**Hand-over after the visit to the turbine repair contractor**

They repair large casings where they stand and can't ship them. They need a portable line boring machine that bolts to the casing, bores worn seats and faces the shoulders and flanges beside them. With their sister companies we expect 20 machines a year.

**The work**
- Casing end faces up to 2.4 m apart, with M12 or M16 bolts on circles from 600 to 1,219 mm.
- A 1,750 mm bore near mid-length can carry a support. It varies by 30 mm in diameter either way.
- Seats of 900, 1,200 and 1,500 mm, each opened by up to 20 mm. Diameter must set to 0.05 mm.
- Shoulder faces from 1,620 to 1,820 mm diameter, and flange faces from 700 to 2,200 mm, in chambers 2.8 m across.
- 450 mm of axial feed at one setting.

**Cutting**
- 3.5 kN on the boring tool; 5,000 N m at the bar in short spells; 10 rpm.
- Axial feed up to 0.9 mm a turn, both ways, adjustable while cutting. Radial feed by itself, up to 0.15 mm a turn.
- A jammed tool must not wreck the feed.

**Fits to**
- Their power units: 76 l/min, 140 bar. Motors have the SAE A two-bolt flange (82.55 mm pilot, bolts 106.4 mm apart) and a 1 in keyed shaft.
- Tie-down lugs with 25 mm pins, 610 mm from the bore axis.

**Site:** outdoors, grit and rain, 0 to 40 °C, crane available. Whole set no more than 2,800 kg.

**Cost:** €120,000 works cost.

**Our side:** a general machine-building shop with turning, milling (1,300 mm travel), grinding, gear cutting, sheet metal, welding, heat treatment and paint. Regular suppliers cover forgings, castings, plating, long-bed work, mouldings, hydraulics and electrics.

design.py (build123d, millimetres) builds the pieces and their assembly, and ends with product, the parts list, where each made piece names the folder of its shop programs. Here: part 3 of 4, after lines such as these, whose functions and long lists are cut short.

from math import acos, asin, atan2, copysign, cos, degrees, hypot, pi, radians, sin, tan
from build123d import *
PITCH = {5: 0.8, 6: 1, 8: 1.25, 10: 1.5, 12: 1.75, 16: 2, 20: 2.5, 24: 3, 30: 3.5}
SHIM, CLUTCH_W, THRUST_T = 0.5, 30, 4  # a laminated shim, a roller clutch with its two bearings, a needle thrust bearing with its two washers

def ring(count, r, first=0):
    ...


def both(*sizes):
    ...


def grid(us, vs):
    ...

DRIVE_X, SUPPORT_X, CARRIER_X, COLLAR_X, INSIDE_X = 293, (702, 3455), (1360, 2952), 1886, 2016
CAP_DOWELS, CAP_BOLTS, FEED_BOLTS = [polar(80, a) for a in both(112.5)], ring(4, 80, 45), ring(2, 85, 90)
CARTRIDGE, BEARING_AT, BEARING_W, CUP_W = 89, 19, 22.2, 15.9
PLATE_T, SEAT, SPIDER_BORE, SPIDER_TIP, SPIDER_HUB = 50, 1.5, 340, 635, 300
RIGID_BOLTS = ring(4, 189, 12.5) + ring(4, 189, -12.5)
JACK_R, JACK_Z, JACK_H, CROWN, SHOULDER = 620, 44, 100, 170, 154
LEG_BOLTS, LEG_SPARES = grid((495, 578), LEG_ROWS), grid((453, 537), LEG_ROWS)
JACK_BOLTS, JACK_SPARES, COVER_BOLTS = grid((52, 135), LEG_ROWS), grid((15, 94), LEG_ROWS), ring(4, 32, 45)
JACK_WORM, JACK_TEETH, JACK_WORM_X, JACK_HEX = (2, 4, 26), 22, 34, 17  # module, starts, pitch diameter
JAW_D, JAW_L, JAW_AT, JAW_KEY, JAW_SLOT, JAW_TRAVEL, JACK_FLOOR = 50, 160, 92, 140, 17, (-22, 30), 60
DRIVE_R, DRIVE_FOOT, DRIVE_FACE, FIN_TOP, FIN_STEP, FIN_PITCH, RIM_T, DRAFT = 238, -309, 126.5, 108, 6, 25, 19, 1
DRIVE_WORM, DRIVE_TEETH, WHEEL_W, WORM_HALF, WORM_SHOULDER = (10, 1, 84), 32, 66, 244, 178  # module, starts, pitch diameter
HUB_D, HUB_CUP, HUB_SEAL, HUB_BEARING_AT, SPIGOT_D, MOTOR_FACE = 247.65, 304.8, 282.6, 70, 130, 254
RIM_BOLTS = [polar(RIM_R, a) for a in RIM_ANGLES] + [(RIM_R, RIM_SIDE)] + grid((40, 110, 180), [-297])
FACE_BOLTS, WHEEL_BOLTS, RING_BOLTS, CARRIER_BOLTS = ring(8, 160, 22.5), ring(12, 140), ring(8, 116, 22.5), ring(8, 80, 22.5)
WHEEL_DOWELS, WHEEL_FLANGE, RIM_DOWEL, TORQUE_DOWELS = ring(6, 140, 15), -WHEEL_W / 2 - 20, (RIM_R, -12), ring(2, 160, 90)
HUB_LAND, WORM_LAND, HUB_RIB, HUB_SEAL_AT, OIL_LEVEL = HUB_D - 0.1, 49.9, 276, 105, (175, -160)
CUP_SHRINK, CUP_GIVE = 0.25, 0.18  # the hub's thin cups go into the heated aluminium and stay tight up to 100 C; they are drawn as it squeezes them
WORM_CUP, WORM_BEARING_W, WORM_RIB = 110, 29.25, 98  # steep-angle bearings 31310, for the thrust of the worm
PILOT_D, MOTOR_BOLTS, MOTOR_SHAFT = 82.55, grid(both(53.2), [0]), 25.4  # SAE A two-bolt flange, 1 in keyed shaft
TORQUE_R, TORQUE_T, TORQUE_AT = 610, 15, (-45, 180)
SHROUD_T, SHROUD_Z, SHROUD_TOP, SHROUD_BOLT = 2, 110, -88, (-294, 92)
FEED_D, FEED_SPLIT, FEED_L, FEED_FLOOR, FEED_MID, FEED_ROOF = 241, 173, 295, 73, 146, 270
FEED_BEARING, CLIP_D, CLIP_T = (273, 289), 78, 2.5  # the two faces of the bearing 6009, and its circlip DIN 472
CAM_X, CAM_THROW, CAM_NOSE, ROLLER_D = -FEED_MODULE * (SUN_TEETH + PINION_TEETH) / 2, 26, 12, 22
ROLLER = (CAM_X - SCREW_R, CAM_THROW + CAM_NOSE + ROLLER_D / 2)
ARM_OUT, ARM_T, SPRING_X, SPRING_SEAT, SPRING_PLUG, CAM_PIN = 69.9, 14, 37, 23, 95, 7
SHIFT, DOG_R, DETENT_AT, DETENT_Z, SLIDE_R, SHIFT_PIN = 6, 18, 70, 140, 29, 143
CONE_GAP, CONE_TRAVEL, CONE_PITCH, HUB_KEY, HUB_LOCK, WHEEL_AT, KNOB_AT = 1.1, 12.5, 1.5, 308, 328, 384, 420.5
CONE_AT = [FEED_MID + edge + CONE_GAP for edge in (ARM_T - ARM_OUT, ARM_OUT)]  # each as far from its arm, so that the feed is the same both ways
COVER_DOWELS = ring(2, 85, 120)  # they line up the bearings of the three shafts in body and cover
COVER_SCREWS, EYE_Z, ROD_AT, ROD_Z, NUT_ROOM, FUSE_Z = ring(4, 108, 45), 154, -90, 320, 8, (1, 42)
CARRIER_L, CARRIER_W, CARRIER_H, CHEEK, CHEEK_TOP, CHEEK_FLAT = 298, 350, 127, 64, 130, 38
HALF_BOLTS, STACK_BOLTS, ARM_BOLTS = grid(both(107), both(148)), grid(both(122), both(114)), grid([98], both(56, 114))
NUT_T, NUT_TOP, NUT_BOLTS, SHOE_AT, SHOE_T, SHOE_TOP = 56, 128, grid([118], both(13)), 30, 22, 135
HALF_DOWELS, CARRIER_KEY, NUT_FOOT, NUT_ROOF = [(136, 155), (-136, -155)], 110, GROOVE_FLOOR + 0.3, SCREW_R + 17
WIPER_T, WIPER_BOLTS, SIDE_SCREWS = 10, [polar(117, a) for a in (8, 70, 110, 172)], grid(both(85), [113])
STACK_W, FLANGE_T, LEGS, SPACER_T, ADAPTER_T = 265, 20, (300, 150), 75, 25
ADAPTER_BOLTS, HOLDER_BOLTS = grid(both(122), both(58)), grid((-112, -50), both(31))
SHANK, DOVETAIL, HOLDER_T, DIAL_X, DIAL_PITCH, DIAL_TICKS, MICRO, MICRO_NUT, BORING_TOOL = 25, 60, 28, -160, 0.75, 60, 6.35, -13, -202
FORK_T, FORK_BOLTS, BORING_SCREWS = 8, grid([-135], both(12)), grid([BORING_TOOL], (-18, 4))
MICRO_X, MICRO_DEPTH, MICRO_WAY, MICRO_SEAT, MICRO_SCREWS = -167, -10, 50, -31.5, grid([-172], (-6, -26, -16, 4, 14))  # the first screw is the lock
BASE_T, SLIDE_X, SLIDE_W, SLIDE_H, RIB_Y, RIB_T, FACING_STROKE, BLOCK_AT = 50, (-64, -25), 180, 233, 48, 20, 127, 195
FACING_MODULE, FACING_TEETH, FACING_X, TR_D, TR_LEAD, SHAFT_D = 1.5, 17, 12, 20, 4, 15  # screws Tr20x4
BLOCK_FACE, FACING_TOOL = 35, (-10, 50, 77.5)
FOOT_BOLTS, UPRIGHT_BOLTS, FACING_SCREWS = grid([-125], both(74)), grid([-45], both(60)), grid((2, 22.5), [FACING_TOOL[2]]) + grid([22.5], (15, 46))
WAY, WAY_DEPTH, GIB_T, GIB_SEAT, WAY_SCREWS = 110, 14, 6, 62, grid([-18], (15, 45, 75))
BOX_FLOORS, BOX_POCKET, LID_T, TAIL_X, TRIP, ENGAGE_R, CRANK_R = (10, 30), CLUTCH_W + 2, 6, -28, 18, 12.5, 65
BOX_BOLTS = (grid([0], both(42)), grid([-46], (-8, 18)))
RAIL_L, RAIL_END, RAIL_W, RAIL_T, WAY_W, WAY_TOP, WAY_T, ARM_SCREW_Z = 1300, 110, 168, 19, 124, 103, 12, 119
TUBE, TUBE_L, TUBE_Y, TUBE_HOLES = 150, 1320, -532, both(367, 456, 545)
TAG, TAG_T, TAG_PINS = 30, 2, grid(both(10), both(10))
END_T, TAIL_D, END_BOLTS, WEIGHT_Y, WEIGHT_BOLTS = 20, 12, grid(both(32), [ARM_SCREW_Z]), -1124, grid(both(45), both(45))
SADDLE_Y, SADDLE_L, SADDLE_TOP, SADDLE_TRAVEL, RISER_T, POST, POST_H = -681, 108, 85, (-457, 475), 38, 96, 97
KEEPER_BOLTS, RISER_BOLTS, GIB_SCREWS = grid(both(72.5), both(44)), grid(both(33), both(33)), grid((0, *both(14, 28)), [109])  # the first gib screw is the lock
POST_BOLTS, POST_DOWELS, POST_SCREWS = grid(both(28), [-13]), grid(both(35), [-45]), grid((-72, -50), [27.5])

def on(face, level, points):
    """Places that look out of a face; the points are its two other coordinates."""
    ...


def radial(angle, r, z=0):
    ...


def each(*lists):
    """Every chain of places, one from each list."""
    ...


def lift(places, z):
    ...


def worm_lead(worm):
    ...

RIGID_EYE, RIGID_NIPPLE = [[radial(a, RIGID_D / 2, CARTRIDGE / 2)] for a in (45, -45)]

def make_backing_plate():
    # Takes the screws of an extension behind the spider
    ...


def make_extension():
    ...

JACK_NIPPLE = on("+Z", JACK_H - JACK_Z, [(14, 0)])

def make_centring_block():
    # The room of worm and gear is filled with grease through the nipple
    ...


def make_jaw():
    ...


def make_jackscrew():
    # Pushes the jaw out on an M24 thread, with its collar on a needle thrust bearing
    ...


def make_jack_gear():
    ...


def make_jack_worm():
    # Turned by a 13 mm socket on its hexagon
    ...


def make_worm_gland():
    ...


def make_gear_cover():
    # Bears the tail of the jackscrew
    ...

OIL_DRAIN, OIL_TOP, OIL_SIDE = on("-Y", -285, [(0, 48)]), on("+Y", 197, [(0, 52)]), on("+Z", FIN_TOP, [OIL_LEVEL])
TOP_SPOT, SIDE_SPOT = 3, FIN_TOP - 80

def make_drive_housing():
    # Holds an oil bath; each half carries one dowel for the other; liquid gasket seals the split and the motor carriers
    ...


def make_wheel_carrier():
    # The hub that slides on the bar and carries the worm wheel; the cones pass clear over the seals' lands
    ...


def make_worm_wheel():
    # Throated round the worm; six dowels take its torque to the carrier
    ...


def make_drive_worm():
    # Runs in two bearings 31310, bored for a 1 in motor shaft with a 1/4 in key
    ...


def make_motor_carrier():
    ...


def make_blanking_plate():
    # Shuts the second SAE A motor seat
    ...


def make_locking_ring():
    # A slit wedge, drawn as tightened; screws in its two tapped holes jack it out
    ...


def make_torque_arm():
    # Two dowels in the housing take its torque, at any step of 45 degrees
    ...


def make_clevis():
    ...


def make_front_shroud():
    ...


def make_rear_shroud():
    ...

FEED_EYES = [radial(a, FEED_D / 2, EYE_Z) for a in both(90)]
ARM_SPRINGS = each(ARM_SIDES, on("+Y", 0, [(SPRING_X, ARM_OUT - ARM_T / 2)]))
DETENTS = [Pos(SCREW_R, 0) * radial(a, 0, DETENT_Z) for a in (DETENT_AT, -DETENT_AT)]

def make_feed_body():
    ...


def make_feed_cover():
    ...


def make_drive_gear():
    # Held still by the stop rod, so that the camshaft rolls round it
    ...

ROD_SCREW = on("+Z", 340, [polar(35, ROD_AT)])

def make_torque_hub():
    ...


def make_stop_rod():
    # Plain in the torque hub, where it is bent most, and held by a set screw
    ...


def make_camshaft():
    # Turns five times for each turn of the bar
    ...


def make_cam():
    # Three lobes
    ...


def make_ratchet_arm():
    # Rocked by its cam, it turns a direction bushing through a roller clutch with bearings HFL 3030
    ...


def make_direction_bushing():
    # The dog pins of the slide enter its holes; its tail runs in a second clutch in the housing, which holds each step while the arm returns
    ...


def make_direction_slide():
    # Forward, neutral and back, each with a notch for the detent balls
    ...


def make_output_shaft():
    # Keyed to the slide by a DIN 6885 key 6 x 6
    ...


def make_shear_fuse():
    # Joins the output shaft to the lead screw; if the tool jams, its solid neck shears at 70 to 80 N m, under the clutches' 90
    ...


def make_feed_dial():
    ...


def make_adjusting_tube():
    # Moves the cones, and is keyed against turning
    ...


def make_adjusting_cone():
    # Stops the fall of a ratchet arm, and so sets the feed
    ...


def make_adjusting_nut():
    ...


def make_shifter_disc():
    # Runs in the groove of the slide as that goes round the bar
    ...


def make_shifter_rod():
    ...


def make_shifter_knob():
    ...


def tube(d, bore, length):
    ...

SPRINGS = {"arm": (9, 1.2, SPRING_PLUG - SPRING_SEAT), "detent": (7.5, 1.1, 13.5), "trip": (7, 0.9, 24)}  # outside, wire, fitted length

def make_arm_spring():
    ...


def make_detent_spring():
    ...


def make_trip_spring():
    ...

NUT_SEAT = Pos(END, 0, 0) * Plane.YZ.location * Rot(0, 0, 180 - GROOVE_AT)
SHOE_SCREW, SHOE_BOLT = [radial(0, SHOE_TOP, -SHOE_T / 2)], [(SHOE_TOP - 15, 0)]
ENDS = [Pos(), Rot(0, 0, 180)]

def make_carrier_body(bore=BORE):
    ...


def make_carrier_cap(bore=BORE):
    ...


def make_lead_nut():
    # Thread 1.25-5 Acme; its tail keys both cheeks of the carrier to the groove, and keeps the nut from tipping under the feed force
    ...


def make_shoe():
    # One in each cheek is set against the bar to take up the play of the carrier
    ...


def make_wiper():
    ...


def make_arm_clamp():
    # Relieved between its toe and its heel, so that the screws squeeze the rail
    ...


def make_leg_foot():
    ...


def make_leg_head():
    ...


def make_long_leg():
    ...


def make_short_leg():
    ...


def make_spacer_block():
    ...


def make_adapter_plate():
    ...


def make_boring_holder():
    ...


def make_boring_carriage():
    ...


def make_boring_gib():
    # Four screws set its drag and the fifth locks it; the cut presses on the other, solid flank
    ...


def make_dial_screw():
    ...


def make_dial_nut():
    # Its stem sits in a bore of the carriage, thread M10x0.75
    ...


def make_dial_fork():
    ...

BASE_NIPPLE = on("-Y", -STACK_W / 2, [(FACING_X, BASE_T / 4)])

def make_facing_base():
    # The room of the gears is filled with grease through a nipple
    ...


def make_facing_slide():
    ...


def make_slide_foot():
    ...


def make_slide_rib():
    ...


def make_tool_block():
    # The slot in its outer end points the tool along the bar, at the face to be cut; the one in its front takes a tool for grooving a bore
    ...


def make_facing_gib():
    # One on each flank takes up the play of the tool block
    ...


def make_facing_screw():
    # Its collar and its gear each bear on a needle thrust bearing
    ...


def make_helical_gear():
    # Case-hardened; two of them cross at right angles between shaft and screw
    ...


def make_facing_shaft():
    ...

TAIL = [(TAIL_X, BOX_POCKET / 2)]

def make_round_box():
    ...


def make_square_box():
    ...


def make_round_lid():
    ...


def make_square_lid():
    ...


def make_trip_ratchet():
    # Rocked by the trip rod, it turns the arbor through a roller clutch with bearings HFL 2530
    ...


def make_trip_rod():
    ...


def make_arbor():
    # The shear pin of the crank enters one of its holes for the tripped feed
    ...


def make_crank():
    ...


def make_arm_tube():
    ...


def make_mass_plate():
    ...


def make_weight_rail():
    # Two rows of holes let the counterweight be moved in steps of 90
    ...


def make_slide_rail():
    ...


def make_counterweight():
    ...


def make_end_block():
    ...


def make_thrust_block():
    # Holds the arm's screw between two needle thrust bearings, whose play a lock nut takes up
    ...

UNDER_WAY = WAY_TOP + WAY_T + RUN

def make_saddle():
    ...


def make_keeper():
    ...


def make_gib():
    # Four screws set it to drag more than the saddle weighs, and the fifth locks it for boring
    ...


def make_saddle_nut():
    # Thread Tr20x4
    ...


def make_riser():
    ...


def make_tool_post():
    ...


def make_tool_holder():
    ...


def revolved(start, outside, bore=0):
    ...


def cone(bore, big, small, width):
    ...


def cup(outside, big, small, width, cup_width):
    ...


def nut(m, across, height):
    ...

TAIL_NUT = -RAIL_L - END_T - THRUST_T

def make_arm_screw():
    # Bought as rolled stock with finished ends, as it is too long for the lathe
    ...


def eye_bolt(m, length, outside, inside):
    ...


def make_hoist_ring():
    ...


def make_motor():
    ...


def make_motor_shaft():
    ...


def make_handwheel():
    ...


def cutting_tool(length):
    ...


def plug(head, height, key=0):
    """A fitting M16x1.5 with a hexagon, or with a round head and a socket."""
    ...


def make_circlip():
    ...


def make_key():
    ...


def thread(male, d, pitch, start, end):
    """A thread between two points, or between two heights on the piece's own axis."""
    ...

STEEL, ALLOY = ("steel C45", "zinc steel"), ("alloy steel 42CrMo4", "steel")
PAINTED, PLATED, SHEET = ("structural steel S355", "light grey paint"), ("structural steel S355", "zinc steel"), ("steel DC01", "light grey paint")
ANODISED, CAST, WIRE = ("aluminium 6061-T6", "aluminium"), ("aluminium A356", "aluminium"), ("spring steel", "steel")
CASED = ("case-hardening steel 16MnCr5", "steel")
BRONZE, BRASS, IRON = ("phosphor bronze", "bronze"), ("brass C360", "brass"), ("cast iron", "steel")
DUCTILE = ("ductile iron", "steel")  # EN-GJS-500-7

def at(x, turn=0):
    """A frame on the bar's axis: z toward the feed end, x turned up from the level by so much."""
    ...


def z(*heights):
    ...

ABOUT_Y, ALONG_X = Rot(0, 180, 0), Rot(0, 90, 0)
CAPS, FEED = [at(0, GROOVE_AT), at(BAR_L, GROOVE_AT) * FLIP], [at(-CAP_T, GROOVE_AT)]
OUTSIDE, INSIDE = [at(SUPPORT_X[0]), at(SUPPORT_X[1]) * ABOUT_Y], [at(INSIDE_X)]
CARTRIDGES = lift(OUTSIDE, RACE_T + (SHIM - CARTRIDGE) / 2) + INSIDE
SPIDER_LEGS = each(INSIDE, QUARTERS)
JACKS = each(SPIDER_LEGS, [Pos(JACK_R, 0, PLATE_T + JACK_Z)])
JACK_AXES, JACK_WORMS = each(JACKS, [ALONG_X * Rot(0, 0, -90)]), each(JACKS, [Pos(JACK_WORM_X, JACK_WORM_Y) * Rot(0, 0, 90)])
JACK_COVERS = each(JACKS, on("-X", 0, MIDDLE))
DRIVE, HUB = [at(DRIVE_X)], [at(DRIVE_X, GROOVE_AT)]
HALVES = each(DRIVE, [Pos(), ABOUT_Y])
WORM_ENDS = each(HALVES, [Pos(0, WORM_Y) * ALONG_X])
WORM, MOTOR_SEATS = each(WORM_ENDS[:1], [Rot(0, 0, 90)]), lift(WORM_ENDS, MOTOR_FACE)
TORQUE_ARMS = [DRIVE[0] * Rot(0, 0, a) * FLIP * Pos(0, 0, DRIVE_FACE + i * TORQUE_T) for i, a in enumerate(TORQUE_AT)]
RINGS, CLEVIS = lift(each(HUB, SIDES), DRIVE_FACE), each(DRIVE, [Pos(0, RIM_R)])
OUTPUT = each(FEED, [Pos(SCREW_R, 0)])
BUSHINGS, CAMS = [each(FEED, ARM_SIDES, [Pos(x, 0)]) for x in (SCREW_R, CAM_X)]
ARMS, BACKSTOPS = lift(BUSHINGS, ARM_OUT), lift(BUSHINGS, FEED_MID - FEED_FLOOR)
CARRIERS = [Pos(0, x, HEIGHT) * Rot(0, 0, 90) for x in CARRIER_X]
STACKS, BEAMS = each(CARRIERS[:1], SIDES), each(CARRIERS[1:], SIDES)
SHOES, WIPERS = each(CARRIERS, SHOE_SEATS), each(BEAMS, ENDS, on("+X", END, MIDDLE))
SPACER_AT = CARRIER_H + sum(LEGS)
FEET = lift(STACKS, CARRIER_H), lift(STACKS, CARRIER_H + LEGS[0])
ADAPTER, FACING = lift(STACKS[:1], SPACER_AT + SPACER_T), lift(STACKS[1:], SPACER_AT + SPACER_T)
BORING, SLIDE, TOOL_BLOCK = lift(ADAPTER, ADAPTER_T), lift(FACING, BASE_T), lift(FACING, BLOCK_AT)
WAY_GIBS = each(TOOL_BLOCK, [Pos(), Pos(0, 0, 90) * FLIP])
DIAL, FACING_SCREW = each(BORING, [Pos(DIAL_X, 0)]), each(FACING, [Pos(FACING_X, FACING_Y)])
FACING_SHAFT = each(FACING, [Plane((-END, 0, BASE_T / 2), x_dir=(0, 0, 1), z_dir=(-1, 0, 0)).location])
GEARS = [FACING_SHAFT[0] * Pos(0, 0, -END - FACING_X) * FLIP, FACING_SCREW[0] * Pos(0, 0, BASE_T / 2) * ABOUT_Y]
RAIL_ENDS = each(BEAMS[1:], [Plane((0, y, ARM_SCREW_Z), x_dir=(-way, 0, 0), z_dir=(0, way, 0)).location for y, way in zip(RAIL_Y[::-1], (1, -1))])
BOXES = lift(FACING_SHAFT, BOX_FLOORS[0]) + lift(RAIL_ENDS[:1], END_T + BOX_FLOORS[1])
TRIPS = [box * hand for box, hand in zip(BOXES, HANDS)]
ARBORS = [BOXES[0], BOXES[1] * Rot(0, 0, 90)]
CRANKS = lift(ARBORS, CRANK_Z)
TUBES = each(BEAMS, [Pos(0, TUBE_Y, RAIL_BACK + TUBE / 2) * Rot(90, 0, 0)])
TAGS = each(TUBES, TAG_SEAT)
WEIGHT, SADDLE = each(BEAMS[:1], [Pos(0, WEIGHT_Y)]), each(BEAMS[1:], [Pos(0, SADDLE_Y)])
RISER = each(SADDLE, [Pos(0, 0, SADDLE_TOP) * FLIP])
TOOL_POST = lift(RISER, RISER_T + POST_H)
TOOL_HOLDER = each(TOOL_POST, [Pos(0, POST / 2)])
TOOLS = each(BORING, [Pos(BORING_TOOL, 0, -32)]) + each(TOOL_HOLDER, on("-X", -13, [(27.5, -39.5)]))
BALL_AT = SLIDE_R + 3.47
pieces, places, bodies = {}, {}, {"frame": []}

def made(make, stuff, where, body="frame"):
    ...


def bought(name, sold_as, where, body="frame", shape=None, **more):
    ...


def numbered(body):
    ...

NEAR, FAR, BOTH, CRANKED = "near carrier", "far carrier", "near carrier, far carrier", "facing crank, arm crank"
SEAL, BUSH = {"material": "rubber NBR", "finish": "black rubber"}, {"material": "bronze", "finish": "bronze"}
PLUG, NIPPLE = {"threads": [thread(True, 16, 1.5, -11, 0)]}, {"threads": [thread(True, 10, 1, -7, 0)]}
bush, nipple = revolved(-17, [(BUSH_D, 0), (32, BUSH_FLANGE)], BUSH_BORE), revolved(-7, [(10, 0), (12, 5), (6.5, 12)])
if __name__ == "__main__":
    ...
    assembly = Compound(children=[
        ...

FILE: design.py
        *bought("Housing screw", "ISO4762 M20x110", each(INSIDE, on("+Z", CARTRIDGE - 21, RIGID_BOLTS))),  # Housing screw
        *bought("Grease nipple", "grease nipple M10x1", each(INSIDE, lift(RIGID_NIPPLE, -1)) + each(FACING, BASE_NIPPLE), "frame, near carrier", nipple, **NIPPLE),  # Grease nipple
        *made(make_backing_plate, PAINTED, lift(SPIDER_LEGS, SEAT - PLATE_T)),  # Backing plate
        *made(make_extension, PAINTED, SPIDER_LEGS),  # Extension
        *bought("Extension screw", "ISO4762 M16x120", each(SPIDER_LEGS, on("+Z", PLATE_T, LEG_BOLTS))),  # Extension screw
        *made(make_centring_block, STEEL, JACKS),  # Centring block
        *bought("Jack nipple", "grease nipple M10x1", each(JACKS, JACK_NIPPLE), "frame", nipple, **NIPPLE),  # Jack nipple
        *bought("Jack bolt", "ISO4762 M16x130", each(JACKS, on("+Z", JACK_H - JACK_Z, JACK_BOLTS))),  # Jack bolt
        *made(make_jackscrew, ALLOY, JACK_AXES, numbered("jackscrew")),  # Jackscrew
        *bought("Jack thrust bearing", "needle thrust bearing AXK 2035 with two washers AS 2035", lift(JACK_AXES, JACK_FLOOR), numbered("jackscrew"), tube(35, 20, THRUST_T)),  # Jack thrust bearing
        *made(make_jack_gear, CASED, lift(JACK_AXES, JACK_WORM_X), numbered("jackscrew")),  # Jack gear
        *made(make_gear_cover, BRONZE, JACK_COVERS),  # Gear cover
        *bought("Gear cover screw", "ISO4762 M5x14", each(JACK_COVERS, on("+Z", 0, COVER_BOLTS))),  # Gear cover screw

        *bought("Jack washer", "large washer 6.4 x 18 x 1.6", lift(JACK_COVERS, 0.1), numbered("jackscrew"), tube(18, 6.4, 1.6)),  # Jack washer
        *bought("Jack end screw", "ISO4762 M6x12", lift(JACK_COVERS, 1.7), numbered("jackscrew")),  # Jack end screw
        *made(make_jack_worm, ALLOY, JACK_WORMS, numbered("jack worm")),  # Jack worm
        *made(make_worm_gland, BRONZE, lift(JACK_WORMS, JACK_H - JACK_Z)),  # Worm gland
        *made(make_jaw, ALLOY, each(JACKS, [ALONG_X * Pos(0, 0, JAW_AT)]), numbered("jaw")),  # Jaw
        *bought("Jaw key", "ISO4026 M16x25", each(JACKS, on("-Z", -JAW_SLOT - 25.5, [(JAW_KEY, 0)]))),  # Jaw key

        *made(make_drive_housing, CAST, HALVES),  # Drive housing

        *bought("Rim screw", "ISO4762 M10x35", each(HALVES, on("+Z", RIM_T - 2, RIM_BOLTS))),  # Rim screw
        *bought("Rim dowel", "ISO2338 10x24", each(HALVES, on("+Z", -12, [RIM_DOWEL]))),  # Rim dowel
        *bought("Oil plug", "socket plug M16x1.5", each(HALVES, lift(OIL_DRAIN, -2)) + each(HALVES[:1], lift(OIL_TOP, -TOP_SPOT) + lift(OIL_SIDE, -SIDE_SPOT)), "frame", plug(21, 4, 8), **PLUG),  # Oil plug
        *bought("Breather", "gearbox breather plug M16x1.5", each(HALVES[1:], lift(OIL_TOP, -TOP_SPOT)), "frame", plug(21, 14, 8), material="brass", finish="brass", **PLUG),  # Breather
        *bought("Sight glass", "oil sight glass M16x1.5", each(HALVES[1:], lift(OIL_SIDE, -SIDE_SPOT)), "frame", plug(19, 7), material="brass", finish="brass", **PLUG),  # Sight glass
        *made(make_wheel_carrier, ALLOY, HUB, "bar"),  # Wheel carrier
        *made(make_worm_wheel, BRONZE, [at(DRIVE_X, -90)], "bar"),  # Worm wheel
        *bought("Wheel screw", "ISO4762 M8x35", each(HUB, on("-Z", WHEEL_FLANGE, WHEEL_BOLTS)), "bar"),  # Wheel screw
        *bought("Wheel dowel", "ISO2338 10x35", each(HUB, on("+Z", WHEEL_FLANGE, WHEEL_DOWELS)), "bar"),  # Wheel dowel
        *bought("Hub shim", "laminated shim 286 x 304 x 0.5", lift(HALVES, HUB_BEARING_AT + BEARING_W), "frame", tube(304, 286, SHIM)),  # Hub shim
        *bought("Hub cone", "tapered roller bearing 247.65 x 304.8 x 22.2", lift(HALVES, HUB_BEARING_AT), "bar", cone(HUB_D, 282, 274, BEARING_W)),  # Hub cone
        *bought("Hub cup", "tapered roller bearing 247.65 x 304.8 x 22.2", lift(HALVES, HUB_BEARING_AT), "frame", cup(HUB_CUP - CUP_GIVE, 282, 274, BEARING_W, CUP_W)),  # Hub cup
        *bought("Hub seal", "shaft seal 247.65 x 282.6 x 15.9 NBR", lift(HALVES, HUB_SEAL_AT), "frame", tube(HUB_SEAL, HUB_LAND, 15.9), **SEAL),  # Hub seal
        *made(make_drive_worm, ALLOY, WORM, "motor"),  # Drive worm
        *bought("Worm cone", "tapered roller bearing 31310", lift(WORM_ENDS, WORM_SHOULDER), "motor", cone(50, 100, 78, WORM_BEARING_W)),  # Worm cone
        *bought("Worm cup", "tapered roller bearing 31310", lift(WORM_ENDS, WORM_SHOULDER), "frame", cup(WORM_CUP, 100, 78, WORM_BEARING_W, 19)),  # Worm cup
        *bought("Worm shim", "laminated shim 98 x 109.8 x 0.5", lift(WORM_ENDS, WORM_SHOULDER + WORM_BEARING_W), "frame", tube(WORM_CUP - 0.2, WORM_RIB, SHIM)),  # Worm shim
        *made(make_motor_carrier, STEEL, MOTOR_SEATS),  # Motor carrier
        *bought("Worm seal", "shaft seal 50 x 72 x 8 NBR", lift(MOTOR_SEATS, -24), "frame", tube(72, WORM_LAND, 8), **SEAL),  # Worm seal
        *bought("Carrier screw", "ISO4762 M10x25", each(MOTOR_SEATS, on("+Z", -7, CARRIER_BOLTS))),  # Carrier screw
        *bought("Motor", "hydraulic motor 160 cm3, SAE A, 400 N m", MOTOR_SEATS[:1], "frame", make_motor(), finish="dark grey paint"),  # Motor
        *bought("Motor shaft", "hydraulic motor 160 cm3, SAE A, 400 N m", lift(WORM, MOTOR_FACE), "motor", make_motor_shaft()),  # Motor shaft
        *bought("Motor screw", "ISO4762 M12x35", each(MOTOR_SEATS[:1], on("+Z", 14, MOTOR_BOLTS))),  # Motor screw
        *made(make_blanking_plate, PLATED, MOTOR_SEATS[1:]),  # Blanking plate
        *bought("Blanking screw", "ISO4762 M12x25", each(MOTOR_SEATS[1:], on("+Z", 6, MOTOR_BOLTS))),  # Blanking screw
        *made(make_locking_ring, STEEL, RINGS, "bar"),  # Locking ring
        *bought("Ring screw", "ISO4762 M8x22", each(RINGS, on("+Z", 8, RING_BOLTS)), "bar"),  # Ring screw
        *bought("Torque dowel", "hardened dowel ISO 8734 12 x 50", each(HALVES[1:], on("+Z", DRIVE_FACE - 22, TORQUE_DOWELS)), "frame", revolved(0, [(12, 50)])),  # Torque dowel
        *made(make_torque_arm, PAINTED, TORQUE_ARMS),  # Torque arm
        *bought("Torque screw", "ISO4762 M10x50", each(TORQUE_ARMS[1:], on("+Z", TORQUE_T, FACE_BOLTS))),  # Torque screw
        *made(make_clevis, STEEL, CLEVIS),  # Clevis
        *bought("Clevis screw", "ISO4762 M10x70", lift(CLEVIS, 36)),  # Clevis screw
        *bought("Lifting eye", "eye bolt DIN 580 M16", each(CLEVIS, [radial(90, 66)]) + each(INSIDE, lift(RIGID_EYE, -2)), "frame", eye_bolt(16, 27, 63, 35), finish="zinc steel", threads=[thread(True, 16, 2, -27, 0)]),  # Lifting eye
        *made(make_front_shroud, SHEET, HALVES[:1]),  # Front shroud
        *made(make_rear_shroud, SHEET, HALVES[1:]),  # Rear shroud
        *bought("Shroud screw", "ISO4762 M6x12", each(HALVES, on("+X", DRIVE_R + SHROUD_T, [SHROUD_BOLT]) + on("-X", -DRIVE_R - SHROUD_T, [SHROUD_BOLT]))),  # Shroud screw

        *made(make_feed_body, ANODISED, FEED, "bar"),  # Feed body
        *made(make_feed_cover, ANODISED, FEED, "bar"),  # Feed cover
        *bought("Feed bush", "flanged bronze bush 20 x 26 x 20", each(FEED, on("+Z", FEED_FLOOR, grid((0, CAM_X), [0])) + on("-Z", FEED_ROOF, [(CAM_X, 0)])), "bar", bush, **BUSH),  # Feed bush
        *bought("Feed bolt", "ISO4762 M12x180", each(FEED, on("+Z", FEED_SPLIT - 13, FEED_BOLTS)), "bar"),  # Feed bolt
        *bought("Feed cover screw", "ISO4762 M6x65", each(FEED, on("+Z", FEED_L - 72, COVER_SCREWS)), "bar"),  # Feed cover screw
        *bought("Cover dowel", "ISO2338 10x24", each(FEED, on("+Z", FEED_SPLIT - 12, COVER_DOWELS)), "bar"),  # Cover dowel
        *bought("Feed eye", "eye bolt DIN 580 M10", each(FEED, lift(FEED_EYES, -1)), "bar", eye_bolt(10, 17, 45, 25), finish="zinc steel", threads=[thread(True, 10, 1.5, -17, 0)]),  # Feed eye
        *bought("Feed bearing outer", "ball bearing 6009-2RS", lift(FEED, FEED_BEARING[0]), "bar", tube(75, 60, 16)),  # Feed bearing outer
        *bought("Feed bearing inner", "ball bearing 6009-2RS", lift(FEED, FEED_BEARING[0]), "frame", tube(59.96, 45, 16)),  # Feed bearing inner
        *bought("Feed circlip", "internal circlip DIN 472 75 x 2.5", lift(FEED, FEED_BEARING[1]), "bar", make_circlip(), material=WIRE[0], flexible=True),  # Feed circlip
        *made(make_drive_gear, ALLOY, FEED),  # Drive gear
        *made(make_torque_hub, STEEL, FEED),  # Torque hub
        *bought("Tube key", "ISO4026 M8x40", each(FEED, [radial(90, 47.7, HUB_KEY)])),  # Tube key
        *bought("Nut keeper", "ISO4026 M8x35", each(FEED, [radial(180, 47.7, HUB_LOCK)])),  # Nut keeper
        *bought("Feed lock", "knurled thumb screw M8x40", each(FEED, [radial(0, 52.5, HUB_LOCK)]), "feed lock", revolved(-40, [(8, 0), (16, 6), (30, 14)]), threads=[thread(True, 8, 1.25, -40, 0)]),  # Feed lock
        *made(make_stop_rod, ALLOY, each(FEED, [radial(ROD_AT, 22.5, ROD_Z)])),  # Stop rod
        *bought("Rod screw", "ISO4026 M8x12", each(FEED, ROD_SCREW)),  # Rod screw
        *made(make_camshaft, ALLOY, each(FEED, [Pos(CAM_X, 0)]), "camshaft"),  # Camshaft
        *made(make_cam, ALLOY, lift(CAMS, ARM_OUT), "camshaft"),  # Cam
        *bought("Cam pin", "ISO2338 6x30", each(CAMS, on("+X", -15, [(0, ARM_OUT - CAM_PIN)])), "camshaft"),  # Cam pin
        *made(make_ratchet_arm, ALLOY, ARMS, "front arm, rear arm"),  # Ratchet arm
        *bought("Cam follower", "stud cam follower KR 22", each(ARMS, on("-Z", -ARM_T, [ROLLER])), "front arm, rear arm", revolved(-23, [(10, 0), (15, 0.6), (ROLLER_D, 12.6), (15, 13.2)]), threads=[thread(True, 10, 1, -23, -11)]),  # Cam follower
        *bought("Follower nut", "ISO4032 M10x1", each(ARMS, [Pos(*ROLLER)]), "front arm, rear arm", nut(10, 16, 8.4)),  # Follower nut
        *bought("Feed clutch cup", "roller clutch with bearings HFL 3030", lift(ARMS, -CLUTCH_W), "front arm, rear arm", tube(37, 34.5, CLUTCH_W)),  # Feed clutch cup
        *bought("Feed clutch rollers", "roller clutch with bearings HFL 3030", lift(ARMS, -CLUTCH_W), "front bushing, rear bushing", tube(34.46, 30, CLUTCH_W)),  # Feed clutch rollers
        *bought("Backstop cup", "roller clutch with bearings HFL 3030, as a backstop", BACKSTOPS, "bar", tube(37, 34.5, CLUTCH_W)),  # Backstop cup
        *bought("Backstop rollers", "roller clutch with bearings HFL 3030, as a backstop", BACKSTOPS, "front bushing, rear bushing", tube(34.46, 30, CLUTCH_W)),  # Backstop rollers
        *bought("Arm washer", "bearing washer WS 81106", lift(BACKSTOPS, -3.05), "front bushing, rear bushing", tube(47, 30, 3)),  # Arm washer
        *made(make_arm_spring, WIRE, each(FEED, lift(ARM_SPRINGS, SPRING_SEAT)), "bar"),  # Arm spring
        *bought("Spring plug", "ISO4026 M12x16", each(FEED, lift(ARM_SPRINGS, SPRING_PLUG + 16)), "bar"),  # Spring plug
        *made(make_direction_bushing, CASED, BUSHINGS, "front bushing, rear bushing"),  # Direction bushing
        *made(make_output_shaft, ALLOY, OUTPUT, "feed"),  # Output shaft
        *bought("Slide key", "parallel key DIN 6885 A 6 x 6 x 40", lift(OUTPUT, FEED_MID), "feed", make_key()),  # Slide key
        *made(make_direction_slide, ALLOY, lift(OUTPUT, FEED_MID), "slide"),  # Direction slide
        *bought("Dog pin", "ISO2338 6x40", each(OUTPUT, on("+Z", FEED_MID - 20, ring(2, DOG_R, 90))), "slide"),  # Dog pin
        *bought("Detent ball", "BALL 8", each(FEED, lift(DETENTS, BALL_AT)), "ball 1, ball 2", Sphere(4)),  # Detent ball
        *made(make_detent_spring, WIRE, each(FEED, lift(DETENTS, BALL_AT + 3)), "bar"),  # Detent spring
        *bought("Detent plug", "ISO4026 M10x10", each(FEED, lift(DETENTS, BALL_AT + 13 + SPRINGS["detent"][2])), "bar"),  # Detent plug
        *made(make_shear_fuse, BRASS, OUTPUT, "feed"),  # Shear fuse
        *made(make_feed_dial, ANODISED, lift(OUTPUT, FEED_L + 0.5), "feed"),  # Feed dial
        *bought("Dial bolt", "ISO4762 M8x16", lift(OUTPUT, FEED_L + 4.5), "feed"),  # Dial bolt
        *made(make_adjusting_tube, ALLOY, FEED, "cones"),  # Adjusting tube
        *made(make_adjusting_cone, ALLOY, each(FEED, z(*CONE_AT)), "cones"),  # Adjusting cone
        *bought("Cone screw", "ISO4026 M6x8", each(FEED, z(*CONE_AT), [radial(90, 17.97, 17)]), "cones"),  # Cone screw
        *made(make_adjusting_nut, BRONZE, FEED, "handwheel"),  # Adjusting nut
        *bought("Handwheel", "spoked handwheel 140, bore 22", lift(FEED, WHEEL_AT), "handwheel", make_handwheel(), material="aluminium", finish="aluminium", threads=[thread(False, 6, 1, (20, 0, 7), (11, 0, 7))]),  # Handwheel
        *bought("Handwheel screw", "ISO4026 M6x10", each(FEED, [radial(0, 20.97, WHEEL_AT + 7)]), "handwheel"),  # Handwheel screw
        *made(make_shifter_disc, BRONZE, FEED, "shifter"),  # Shifter disc
        *made(make_shifter_rod, STEEL, FEED, "shifter"),  # Shifter rod
        *bought("Shifter pin", "ISO2338 5x30", each(FEED, [radial(0, -15, SHIFT_PIN)]), "shifter"),  # Shifter pin
        *made(make_shifter_knob, ANODISED, lift(FEED, KNOB_AT), "shifter"),  # Shifter knob

        *made(make_carrier_body, STEEL, [STACKS[0], BEAMS[1]], BOTH),  # Carrier body
        *made(make_carrier_cap, STEEL, [STACKS[1], BEAMS[0]], BOTH),  # Carrier cap
        *bought("Half screw", "ISO4762 M20x75", each([STACKS[1], BEAMS[0]], on("+Z", CHEEK_FLAT + 8, HALF_BOLTS)), BOTH),  # Half screw
        *bought("Half dowel", "ISO2338 12x30", each([STACKS[0], BEAMS[1]], on("+Z", -15, HALF_DOWELS)), BOTH),  # Half dowel
        *made(make_lead_nut, BRONZE, each(CARRIERS, [NUT_SEAT]), BOTH),  # Lead nut
        *bought("Nut screw", "ISO4762 M8x60", each(CARRIERS, [NUT_SEAT], on("+Z", -9, NUT_BOLTS)), BOTH),  # Nut screw
        *made(make_shoe, BRASS, SHOES, BOTH),  # Shoe
        *bought("Shoe bolt", "ISO4762 M5x25", each(SHOES, on("+Z", -6.5, SHOE_BOLT)), BOTH),  # Shoe bolt
        *bought("Shoe screw", "ISO4026 M10x20", each(SHOES, lift(SHOE_SCREW, 20)), BOTH),  # Shoe screw
        *made(make_wiper, ANODISED, WIPERS, FAR),  # Wiper
        *bought("Wiper screw", "ISO4762 M6x14", each(WIPERS, on("+Z", WIPER_T - 6, WIPER_BOLTS)), FAR),  # Wiper screw
        *made(make_leg_foot, PAINTED, FEET[0] + FEET[1], NEAR),  # Leg foot
        *made(make_long_leg, PAINTED, FEET[0], NEAR),  # Long leg
        *made(make_short_leg, PAINTED, FEET[1], NEAR),  # Short leg
        *made(make_leg_head, PAINTED, lift(FEET[0], LEGS[0] - FLANGE_T) + lift(FEET[1], LEGS[1] - FLANGE_T), NEAR),  # Leg head
        *bought("Long leg screw", "ISO4762 M20x45", each(FEET[0], on("+Z", FLANGE_T, STACK_BOLTS)), NEAR),  # Long leg screw
        *bought("Short leg screw", "ISO4762 M20x40", each(FEET[1], on("+Z", FLANGE_T, STACK_BOLTS)), NEAR),  # Short leg screw
        *made(make_spacer_block, ANODISED, lift(STACKS, SPACER_AT), NEAR),  # Spacer block
        *bought("Spacer screw", "ISO4762 M20x50", each(ADAPTER, on("+Z", -45, STACK_BOLTS)), NEAR),  # Spacer screw

        *made(make_adapter_plate, STEEL, ADAPTER, NEAR),  # Adapter plate
        *bought("Adapter screw", "ISO4762 M16x35", each(BORING, on("+Z", -16, ADAPTER_BOLTS)), NEAR),  # Adapter screw
        *made(make_boring_holder, ALLOY, BORING, NEAR),  # Boring holder
        *bought("Holder screw", "ISO4762 M10x35", each(BORING, on("+Z", HOLDER_T - 10, HOLDER_BOLTS)), NEAR),  # Holder screw
        *made(make_boring_carriage, ALLOY, BORING, "boring carriage"),  # Boring carriage
        *made(make_dial_nut, BRASS, each(DIAL, [Pos(0, 0, MICRO_NUT) * ALONG_X]), "boring carriage"),  # Dial nut
        *made(make_dial_screw, ALLOY, DIAL, "dial"),  # Dial screw
        *made(make_dial_fork, STEEL, lift(BORING, HOLDER_T), NEAR),  # Dial fork

        *bought("Fork screw", "ISO4762 M5x16", each(BORING, on("+Z", HOLDER_T + FORK_T, FORK_BOLTS)), NEAR),  # Fork screw
        *made(make_boring_gib, BRONZE, BORING, "boring carriage"),  # Boring gib
        *bought("Drag screw", "ISO4026 M6x12", each(BORING, on("-Y", MICRO_SEAT - 12, MICRO_SCREWS[1:])), "boring carriage"),  # Drag screw
        *bought("Boring lock", "ISO4026 M6x16", each(BORING, on("-Y", MICRO_SEAT - 16, MICRO_SCREWS[:1])), "boring lock"),  # Boring lock
        *bought("Cutting tool", "turning tool 25 x 25 x 110 with 80 degree carbide insert", TOOLS, "boring carriage, saddle", cutting_tool(110), finish="blackened steel"),  # Cutting tool
        *bought("Boring tool screw", "ISO4026 M10x35", each(BORING, on("-Y", -SHANK / 2 - 35, BORING_SCREWS)), "boring carriage"),  # Boring tool screw

        *made(make_facing_base, STEEL, FACING, NEAR),  # Facing base
        *bought("Base screw", "ISO4762 M20x120", each(FACING, on("+Z", BASE_T / 2, STACK_BOLTS)), NEAR),  # Base screw
        *made(make_facing_slide, PAINTED, SLIDE, NEAR),  # Facing slide
        *made(make_slide_foot, PAINTED, SLIDE, NEAR),  # Slide foot
        *made(make_slide_rib, PAINTED, each(SLIDE, [Pos(0, y) * Rot(90, 0, 0) for y in both(RIB_Y)]), NEAR),  # Slide rib
        *bought("Slide screw", "ISO4762 M16x50", each(FACING, on("-Z", 17, FOOT_BOLTS + UPRIGHT_BOLTS)), NEAR),  # Slide screw
        *made(make_tool_block, DUCTILE, TOOL_BLOCK, "tool block"),  # Tool block
        *made(make_facing_gib, BRASS, WAY_GIBS, "tool block"),  # Facing gib
        *bought("Way screw", "ISO4026 M6x25", each(WAY_GIBS, on("+Y", GIB_SEAT + 25, WAY_SCREWS)), "tool block"),  # Way screw
        *bought("Facing tool", "turning tool 25 x 25 x 75 with 80 degree carbide insert", each(TOOL_BLOCK, [Pos(*FACING_TOOL) * ALONG_X]), "tool block", cutting_tool(75), finish="blackened steel"),  # Facing tool
        *bought("Facing tool screw", "ISO4026 M10x25", each(TOOL_BLOCK, on("+Y", FACING_TOOL[1] + SHANK / 2 + 25, FACING_SCREWS[:2])), "tool block"),  # Facing tool screw
        *made(make_facing_screw, ALLOY, FACING_SCREW, "facing screw"),  # Facing screw
        *bought("Facing thrust bearing", "needle thrust bearing AXK 1528 with two washers AS 1528", each(FACING_SCREW, z(BASE_T / 2 + 8, BASE_T)), "facing screw", tube(28, SHAFT_D, THRUST_T)),  # Facing thrust bearing
        *bought("Stop washer", "heavy washer DIN 6340 8.4 x 23 x 4", lift(FACING_SCREW, BLOCK_AT + 90), "facing screw", tube(23, 8.4, 4)),  # Stop washer
        *bought("Stop screw", "ISO4762 M8x16", lift(FACING_SCREW, BLOCK_AT + 94), "facing screw"),  # Stop screw
        *made(make_facing_shaft, ALLOY, FACING_SHAFT, "facing crank"),  # Facing shaft
        *made(make_helical_gear, CASED, GEARS, "facing crank, facing screw"),  # Helical gear
        *bought("Gear pin", "ISO2338 5x24", each(GEARS, [radial(0, -12, 14)]), "facing crank, facing screw"),  # Gear pin
        *made(make_round_box, ANODISED, BOXES[:1], NEAR),  # Round box
        *made(make_round_lid, ANODISED, lift(BOXES[:1], BOX_POCKET), NEAR),  # Round lid
        *bought("Round box screw", "ISO4762 M6x60", each(BOXES[:1], on("+Z", BOX_POCKET + LID_T, BOX_BOLTS[0])), NEAR),  # Round box screw
        *made(make_square_box, ANODISED, BOXES[1:], FAR),  # Square box
        *made(make_square_lid, ANODISED, lift(BOXES[1:], BOX_POCKET), FAR),  # Square lid
        *bought("Square box screw", "ISO4762 M6x80", each(BOXES[1:], on("+Z", BOX_POCKET + LID_T, BOX_BOLTS[1])), FAR),  # Square box screw
        *made(make_trip_ratchet, ALLOY, TRIPS, "facing trip, arm trip"),  # Trip ratchet
        *made(make_trip_rod, STEEL, each(TRIPS, on("+X", 27, [(0, BOX_POCKET / 2)])), "facing trip, arm trip"),  # Trip rod
        *bought("Trip clutch cup", "roller clutch with bearings HFL 2530", lift(TRIPS, 1), "facing trip, arm trip", tube(32, 29.5, CLUTCH_W)),  # Trip clutch cup
        *bought("Trip clutch rollers", "roller clutch with bearings HFL 2530", lift(TRIPS, 1), CRANKED, tube(29.46, 25, CLUTCH_W)),  # Trip clutch rollers
        *made(make_trip_spring, WIRE, each(TRIPS, on("+Y", 3, TAIL)), BOTH),  # Trip spring
        *bought("Trip plug", "ISO4026 M10x10", each(TRIPS, on("+Y", 37, TAIL)), BOTH),  # Trip plug
        *bought("Thumbscrew", "knurled thumb screw M8x50 with nylon locking patch", each(TRIPS, on("-Y", -55, TAIL)), BOTH, revolved(-50, [(8, 0), (14, 4), (24, 11)]), threads=[thread(True, 8, 1.25, -50, 0)]),  # Thumbscrew
        *made(make_arbor, CASED, ARBORS, CRANKED),  # Arbor
        *made(make_crank, STEEL, CRANKS, CRANKED),  # Crank
        *bought("Shear pin", "brass pin 3 x 16", each(CRANKS, on("+Z", -4, [(0, ENGAGE_R)])), CRANKED, revolved(0, [(3, 16)]), material=BRASS[0], finish=BRASS[1]),  # Shear pin
        *bought("Crank screw", "ISO4026 M5x12", each(CRANKS, [radial(0, 16.97, 6)]), CRANKED),  # Crank screw
        *bought("Crank handle", "tapered handle M8 x 45", each(CRANKS, [Pos(-CRANK_R, 0, 12)]), CRANKED, revolved(-11, [(8, 0), (13, 10, 10), (10, 17, 38), (17, 11, 45)]), threads=[thread(True, 8, 1.25, -11, 0)]),  # Crank handle

        *made(make_weight_rail, PAINTED, BEAMS[:1], FAR),  # Weight rail
        *made(make_slide_rail, PAINTED, BEAMS[1:], FAR),  # Slide rail
        *made(make_arm_tube, PAINTED, TUBES, FAR),  # Arm tube
        *bought("Hoist ring", "swivel hoist ring M10", each(TUBES, [radial(90, TUBE / 2)]), FAR, make_hoist_ring(), threads=[thread(True, 10, 1.5, -12, 0)]),  # Hoist ring
        *made(make_mass_plate, ANODISED, TAGS, FAR),  # Mass plate
        *bought("Plate pin", "grooved pin with round head ISO 8746 2.5 x 6", each(TAGS, on("+Z", TAG_T, TAG_PINS)), FAR, revolved(-6, [(2.54, 0), (4.5, 0.6), (4.5, 2, 1.7)])),  # Plate pin
        *made(make_arm_clamp, STEEL, lift(each(BEAMS, ENDS), CARRIER_H), FAR),  # Arm clamp
        *bought("Arm screw", "ISO4762 M16x45", each(BEAMS, ENDS, on("+Z", CARRIER_H + 22, ARM_BOLTS)), FAR),  # Arm screw
        *bought("Side screw", "ISO4026 M12x25", each(BEAMS, ENDS, on("+X", WAY_W / 2 + 25, SIDE_SCREWS)), FAR),  # Side screw
        *made(make_counterweight, PAINTED, WEIGHT, FAR),  # Counterweight
        *bought("Weight screw", "ISO4762 M12x110", each(WEIGHT, on("-Z", 13, WEIGHT_BOLTS)), FAR),  # Weight screw
        *made(make_end_block, BRONZE, RAIL_ENDS[:1], FAR),  # End block
        *made(make_thrust_block, BRONZE, RAIL_ENDS[1:], FAR),  # Thrust block
        *bought("End screw", "ISO4762 M8x25", each(RAIL_ENDS, on("+Z", END_T - 9, [(x, 0) for x, _ in END_BOLTS])), FAR),  # End screw
        *bought("Arm lead screw", "rolled lead screw Tr20x4 x 1460, ends finished", RAIL_ENDS[:1], "arm crank", make_arm_screw(), threads=[thread(True, TR_D, TR_LEAD, THRUST_T - RAIL_L, -2), thread(True, TAIL_D, PITCH[TAIL_D], TAIL_NUT - 18, TAIL_NUT + 3)]),  # Arm lead screw
        *bought("Arm thrust bearing", "needle thrust bearing AXK 1226 with two washers AS 1226", each(RAIL_ENDS[1:], z(-THRUST_T, END_T)), "arm crank", tube(26, TAIL_D, THRUST_T)),  # Arm thrust bearing
        *bought("Arm screw nut", "ISO7040 M12", lift(RAIL_ENDS[1:], END_T + THRUST_T), "arm crank", nut(TAIL_D, 18, 14.4)),  # Arm screw nut
        *made(make_saddle_nut, BRONZE, SADDLE, "saddle"),  # Saddle nut
        *made(make_saddle, IRON, SADDLE, "saddle"),  # Saddle
        *made(make_gib, BRASS, each(SADDLE, on("-X", -WAY_W / 2, GIB_SCREWS[:1])), "saddle"),  # Gib
        *bought("Gib screw", "ISO4026 M5x16", each(SADDLE, on("-X", -80, GIB_SCREWS[1:])), "saddle"),  # Gib screw
        *bought("Saddle lock", "ISO4026 M5x20", each(SADDLE, on("-X", -84, GIB_SCREWS[:1])), "saddle lock"),  # Saddle lock
        *made(make_keeper, STEEL, lift(each(SADDLE, ENDS), UNDER_WAY), "saddle"),  # Keeper
        *bought("Keeper screw", "ISO4762 M8x40", each(SADDLE, on("-Z", SADDLE_TOP, KEEPER_BOLTS)), "saddle"),  # Keeper screw
        *made(make_riser, STEEL, RISER, "saddle"),  # Riser
        *bought("Riser screw", "ISO4762 M10x40", each(RISER, on("+Z", RISER_T - 13, RISER_BOLTS)), "saddle"),  # Riser screw
        *made(make_tool_post, STEEL, TOOL_POST, "saddle"),  # Tool post
        *bought("Post washer", "heavy washer 21 x 50 x 6", TOOL_POST, "saddle", tube(50, 21, 6)),  # Post washer
        *bought("Post bolt", "ISO4017 M20x130", lift(TOOL_POST, 6), "saddle"),  # Post bolt
        *bought("Post dowel", "ISO2338 10x26", each(TOOL_HOLDER, on("+Y", -14, POST_DOWELS)), "saddle"),  # Post dowel
        *made(make_tool_holder, STEEL, TOOL_HOLDER, "saddle"),  # Tool holder
        *bought("Tool holder screw", "ISO4762 M12x45", each(TOOL_HOLDER, on("+Y", 27, POST_BOLTS)), "saddle"),  # Tool holder screw
        *bought("Arm tool screw", "ISO4026 M10x25", each(TOOL_HOLDER, on("+Z", -2, POST_SCREWS)), "saddle"),  # Arm tool screw
    ])

    waiting = {name: [copy for copy in places if copy.rpartition("-")[0] == name] for name in pieces}

    def point(place, *local):
        return [round(v, 3) for v in (place * Pos(*local)).position]

    def way(place, side="+z"):
        return [round(v, 5) for v in getattr(Plane(place), side[1] + "_dir") * int(side[0] + "1")]

    def steps(*moves):
        """'4 Jaw -z 80' puts the next four jaws, each from its own -z side and 80 away; '+' joins what goes in together."""
        listed = []
        for move in moves:
            if isinstance(move, dict):
                listed.append(move)
                continue
            words = move.split()
            count = int(words.pop(0)) if words[0].isdigit() else 1
            travel = int(words.pop()) if words[-1].isdigit() else 300
            side = words.pop() if words[-1][1:] in ("x", "y", "z") else "+z"
            by_way = {}
            for _ in range(count):
                copies = [waiting[name].pop(0) for name in " ".join(words).split(" + ")]
                by_way.setdefault(tuple(way(places[copies[0]], side)), []).extend(copies)
            listed += [{"put": copies, "from": list(side), "travel": travel} for side, copies in by_way.items()]
        return listed

    def group(name, *moves):
        return {"group": name, "steps": steps(*moves)}

    def fit(name, place, side="+z", travel=400):
        return {"put": ["@" + n for n in name.split(" + ")], "from": way(place, side), "travel": travel}

    def round_about(copy, *legs):
        return {"put": [copy], "path": [[length * v for v in way(places[copy], side)] for side, length in legs]}

    def cartridge(name, housing, place):
        return [group(f"{name} cups", housing, "2 Support cup -z"),
                group(name, "Bearing sleeve", "Support cone", fit(f"{name} cups", place), "Support cone -z", "Preload nut", "2 Support seal -z",
                      "Taper adapter -z", "Lock washer", "Lock nut", "8 Taper screw", "6 Release screw")]

    def carrier(name, upper, lower, *more):
        return group(name, upper, "Lead nut", "2 Nut screw", lower, "4 Half screw", "2 Shoe", "2 Shoe bolt", "2 Shoe screw", *more)

    def ratchet(i):
        return group(f"ratchet {i}", "Trip ratchet", "Trip clutch cup + Trip clutch rollers")

    def box_steps(i, shape):
        return [f"{shape} box", fit(f"ratchet {i}", BOXES[i]), "Trip rod", "Trip spring", "Trip plug", "Thumbscrew", f"{shape} lid", f"2 {shape} box screw",
                "Arbor", fit(f"crank {i}", BOXES[i]), "Crank screw"]

    SUPPORTS, ARM_NAMES, JAWS = ("near", "far"), ("front", "rear"), (1, 2, 3, 4)
    order = [
        *[g for n, housing, place in zip((*SUPPORTS, "rigid"), ("Spherical ring", "Spherical ring", "Rigid housing"), CARTRIDGES) for g in cartridge(f"{n} bearing", housing, place)],
        *[group(f"{n} support", "Outside spider", "Inner raceway -z", fit(f"{n} bearing", place), "8 Raceway shim", "Outer raceway", "8 Raceway screw", "4 Clamp washer", "4 Clamp screw",
                "4 Adjusting block", "8 Block screw", "4 Centring screw", "Support ring") for n, place in zip(SUPPORTS, OUTSIDE)],
        *[group(f"jack {i}", "Centring block", "Jack thrust bearing", "Jackscrew", "Jack gear -z", "Gear cover", "4 Gear cover screw", "Jack washer", "Jack end screw",
                {"put": [f"Jack worm-{i}"], "from": way(place), "travel": 120, "lead": worm_lead(JACK_WORM), "at": point(place, 0, 0, 0)},
                "Worm gland", "Jaw", "Jaw key", "Jack nipple") for i, place in zip(JAWS, JACK_WORMS)],
        *[group(f"{n} half", "Drive housing", "Hub shim -z", "Hub cup -z", "Rim dowel -z") for n in ARM_NAMES],
        *[group(f"{n} carrier end", "Motor carrier", "Worm shim -z", "Worm cup -z", "Worm seal") for n in ("motor", "blank")],
        group("drive", "Wheel carrier", "Worm wheel", "12 Wheel screw", "6 Wheel dowel -z", "2 Hub cone", "Drive worm -x", "2 Worm cone",
              fit("rear half", HALVES[1]), fit("front half", HALVES[0]), "14 Rim screw", "2 Hub seal", "4 Oil plug", "Breather", "Sight glass", "2 Torque dowel",
              "Front shroud", "Rear shroud", "4 Shroud screw",
              fit("motor carrier end", MOTOR_SEATS[0]), fit("blank carrier end", MOTOR_SEATS[1]), "16 Carrier screw", "Motor + Motor shaft", *[round_about(f"Motor screw-{i}", ("+z", 40), (side, 60)) for i, side in ((1, "-x"), (2, "+x"))],
              "Blanking plate", "2 Blanking screw", "Clevis +y", "Clevis screw", "Lifting eye",
              "Drive key", "2 Locking ring", "16 Ring screw", "Torque arm", "Torque arm", "8 Torque screw"),
        group("inside support", "Inside spider", fit("rigid bearing", INSIDE[0]), "8 Housing screw", "Lifting eye", "Grease nipple", "4 Backing plate -z", "4 Extension",
              "16 Extension screw", fit(" + ".join(f"jack {i}" for i in JAWS), INSIDE[0]), "16 Jack bolt"),

        *[group(f"{n} ratchet", "Ratchet arm", "Feed clutch cup + Feed clutch rollers", "Cam follower", "Follower nut", "Direction bushing -z", "Arm washer") for n in ARM_NAMES],
        group("camshaft", "Camshaft", {"put": ["Cam-1"], "from": way(FEED[0], "-z"), "travel": 300}, {"put": ["Cam-2"], "from": way(FEED[0], "-z"), "travel": 300}, "2 Cam pin"),
        group("output", "Output shaft", "Slide key +x", "Direction slide", "2 Dog pin"),
        group("centre", "Adjusting tube", "Shifter disc", "Shifter rod 400", "Shifter pin", "Adjusting cone -z", "Cone screw", fit("output", FEED[0], "+x")),
        group("feed body", "Feed body", "2 Feed bush", "2 Cover dowel", "2 Feed eye", {"put": ["Backstop cup-2", "Backstop rollers-2"], "from": way(FEED[0]), "travel": 300}),
        group("feed cover", "Feed cover", "Feed bush", "Backstop cup + Backstop rollers -z", "Feed bearing outer + Feed bearing inner", "Feed circlip", "Drive gear -z"),
        group("feed unit", fit("feed body", FEED[0]), fit("rear ratchet", FEED[0]), fit("centre + camshaft", FEED[0]), fit("front ratchet", FEED[0]), "Adjusting cone", "Cone screw",
              fit("feed cover", FEED[0]), "4 Feed cover screw", "2 Arm spring", "2 Spring plug", "2 Detent ball", "2 Detent spring", "2 Detent plug",
              "Feed dial", "Dial bolt", "Torque hub", "Tube key", "Adjusting nut", "Nut keeper", "Feed lock", "Shear fuse -z"),

        *[group(f"{n} body", "Carrier body", "2 Half dowel -z") for n in SUPPORTS],
        carrier("near carrier", fit("near body", STACKS[0]), "Carrier cap"), carrier("far carrier", "Carrier cap", fit("far body", BEAMS[1]), "4 Wiper", "16 Wiper screw"),
        *[group(f"{size} leg {i}", "Leg foot", f"{size} leg", "Leg head") for size in ("Long", "Short") for i in (0, 1)],
        *[ratchet(i) for i in (0, 1)], *[group(f"crank {i}", "Crank", "Shear pin", "Crank handle") for i in (0, 1)],
        group("boring head", "Boring holder", "Boring carriage", "Boring gib", "4 Drag screw", "Dial nut", "Dial screw", "Dial fork +x", "2 Fork screw", "Boring lock", "Cutting tool", "2 Boring tool screw"),
        group("facing slide", "Facing slide", "Slide foot -x", "2 Slide rib +y"),
        group("facing head", "Facing base", fit("facing slide", FACING[0]), "4 Slide screw", "Grease nipple", "Helical gear -x", "Facing shaft", "Gear pin -z", "Facing thrust bearing -z",
              round_about("Helical gear-2", ("-y", 4), ("+z", 100)), "Facing thrust bearing", "Facing screw", round_about("Gear pin-2", ("-z", 28), ("-x", 100)),
              "Tool block", "Facing gib", "Facing gib -z", "6 Way screw", "Stop washer", "Stop screw", "Facing tool", "2 Facing tool screw", *box_steps(0, "Round")),
        group("weight arm", "Weight rail", "Arm tube +y", "Hoist ring", "Mass plate", "4 Plate pin", "Counterweight -z", "4 Weight screw"),
        group("saddle", "Saddle", "Saddle nut", "Gib -z 10", "4 Gib screw", "Saddle lock", "2 Keeper", "4 Keeper screw", "Riser", "4 Riser screw", "Tool post", "Post washer", "Post bolt",
              "2 Post dowel", "Tool holder +y", "2 Tool holder screw", "Cutting tool", "2 Arm tool screw"),

        group("slide arm", "Slide rail", "Arm tube +y", "Hoist ring", "Mass plate", "4 Plate pin", fit("saddle", BEAMS[1], "-y", 800), "Arm lead screw 1500",
              "End block", "Arm thrust bearing", "Thrust block", "4 End screw", "Arm thrust bearing", "Arm screw nut", *box_steps(1, "Square")),

        *steps("Boring bar", fit("inside support", INSIDE[0], "-z", 2000), "2 Collar half +y", "2 Collar screw", fit("near carrier", CAPS[0], "+z", 1700), fit("far carrier", CAPS[1], "+z", 1000),
               fit("near support", CAPS[0], "+z", 900), fit("far support", CAPS[1]), fit("drive", CAPS[0], "+z", 600), "Lead screw 3800"),
        *[group(f"{n} cap", "End cap", "Cap bush -z", "2 Cap dowel") for n in SUPPORTS],

        *steps(fit("near cap", CAPS[0]), fit("far cap", CAPS[1]), "8 Cap screw", "2 Cap thrust bearing", "2 Thrust nut", fit("feed unit", FEED[0]), "2 Feed bolt 400",
               "Stop rod", "Rod screw", "Handwheel", "Handwheel screw", "Shifter knob",
               *[fit(f"Long leg {i}", STACKS[i]) for i in (0, 1)], "8 Long leg screw 60", *[fit(f"Short leg {i}", STACKS[i]) for i in (0, 1)], "8 Short leg screw 45",
               "2 Spacer block", "4 Spacer screw", "Adapter plate", "4 Adapter screw", fit("boring head", BORING[0]), "4 Holder screw", fit("facing head", FACING[0]), "4 Base screw",
               fit("weight arm", BEAMS[0]), fit("slide arm", BEAMS[1]), "4 Arm clamp", "16 Arm screw", "8 Side screw 120")]

    def joint(name, kind, on_body, place, limits=None, side="+z", **more):
        return {"name": name, "type": kind, "on": on_body, "moves": name, "at": point(place, 0, 0, 0), "axis": way(place, side), **({"range": list(limits)} if limits else {}), **more}

    def turns(limits, lead):
        return sorted(-360 * v / lead for v in limits)

    def couple(follows, drive, ratio, *between):
        return {"follows": follows, "drive": drive, "ratio": ratio, "between": list(between)}

    def spring(copy, start, end, length):
        return {"copy": copy, "from": [start, point(places[copy], 0, 0, 0)], "to": [end, point(places[copy], 0, 0, length)]}

    def dowelled(side):
        return {"features": [{"at": [x, side * y, 8], "position": 0.045} for x, y in HALF_DOWELS]}

    def joins(kind, *pairs):
        """'Cam pin/Cam' joins the copies of the first piece, shared out evenly, to those of the second."""
        listed = [[[c for c in places if name in (c, c.rpartition("-")[0])] for name in pair.split("/")] for pair in pairs]
        return [[c, b[i * len(b) // len(a)], kind] for a, b in listed for i, c in enumerate(a)]

    JACK_RATIO, FREE_FEED, FREE_DIAL, FREE_SADDLE = JACK_WORM[1] / JACK_TEETH, {"feed lock": 360}, {"boring lock": 360}, {"saddle lock": 360}
    product = {
        "name": "Portable line boring machine, 8 in bar", "yearly": 20, "pieces": pieces, "bodies": bodies, "order": order,
        "stands": False, "mounted": ["Outside spider-1", "Outside spider-2"],
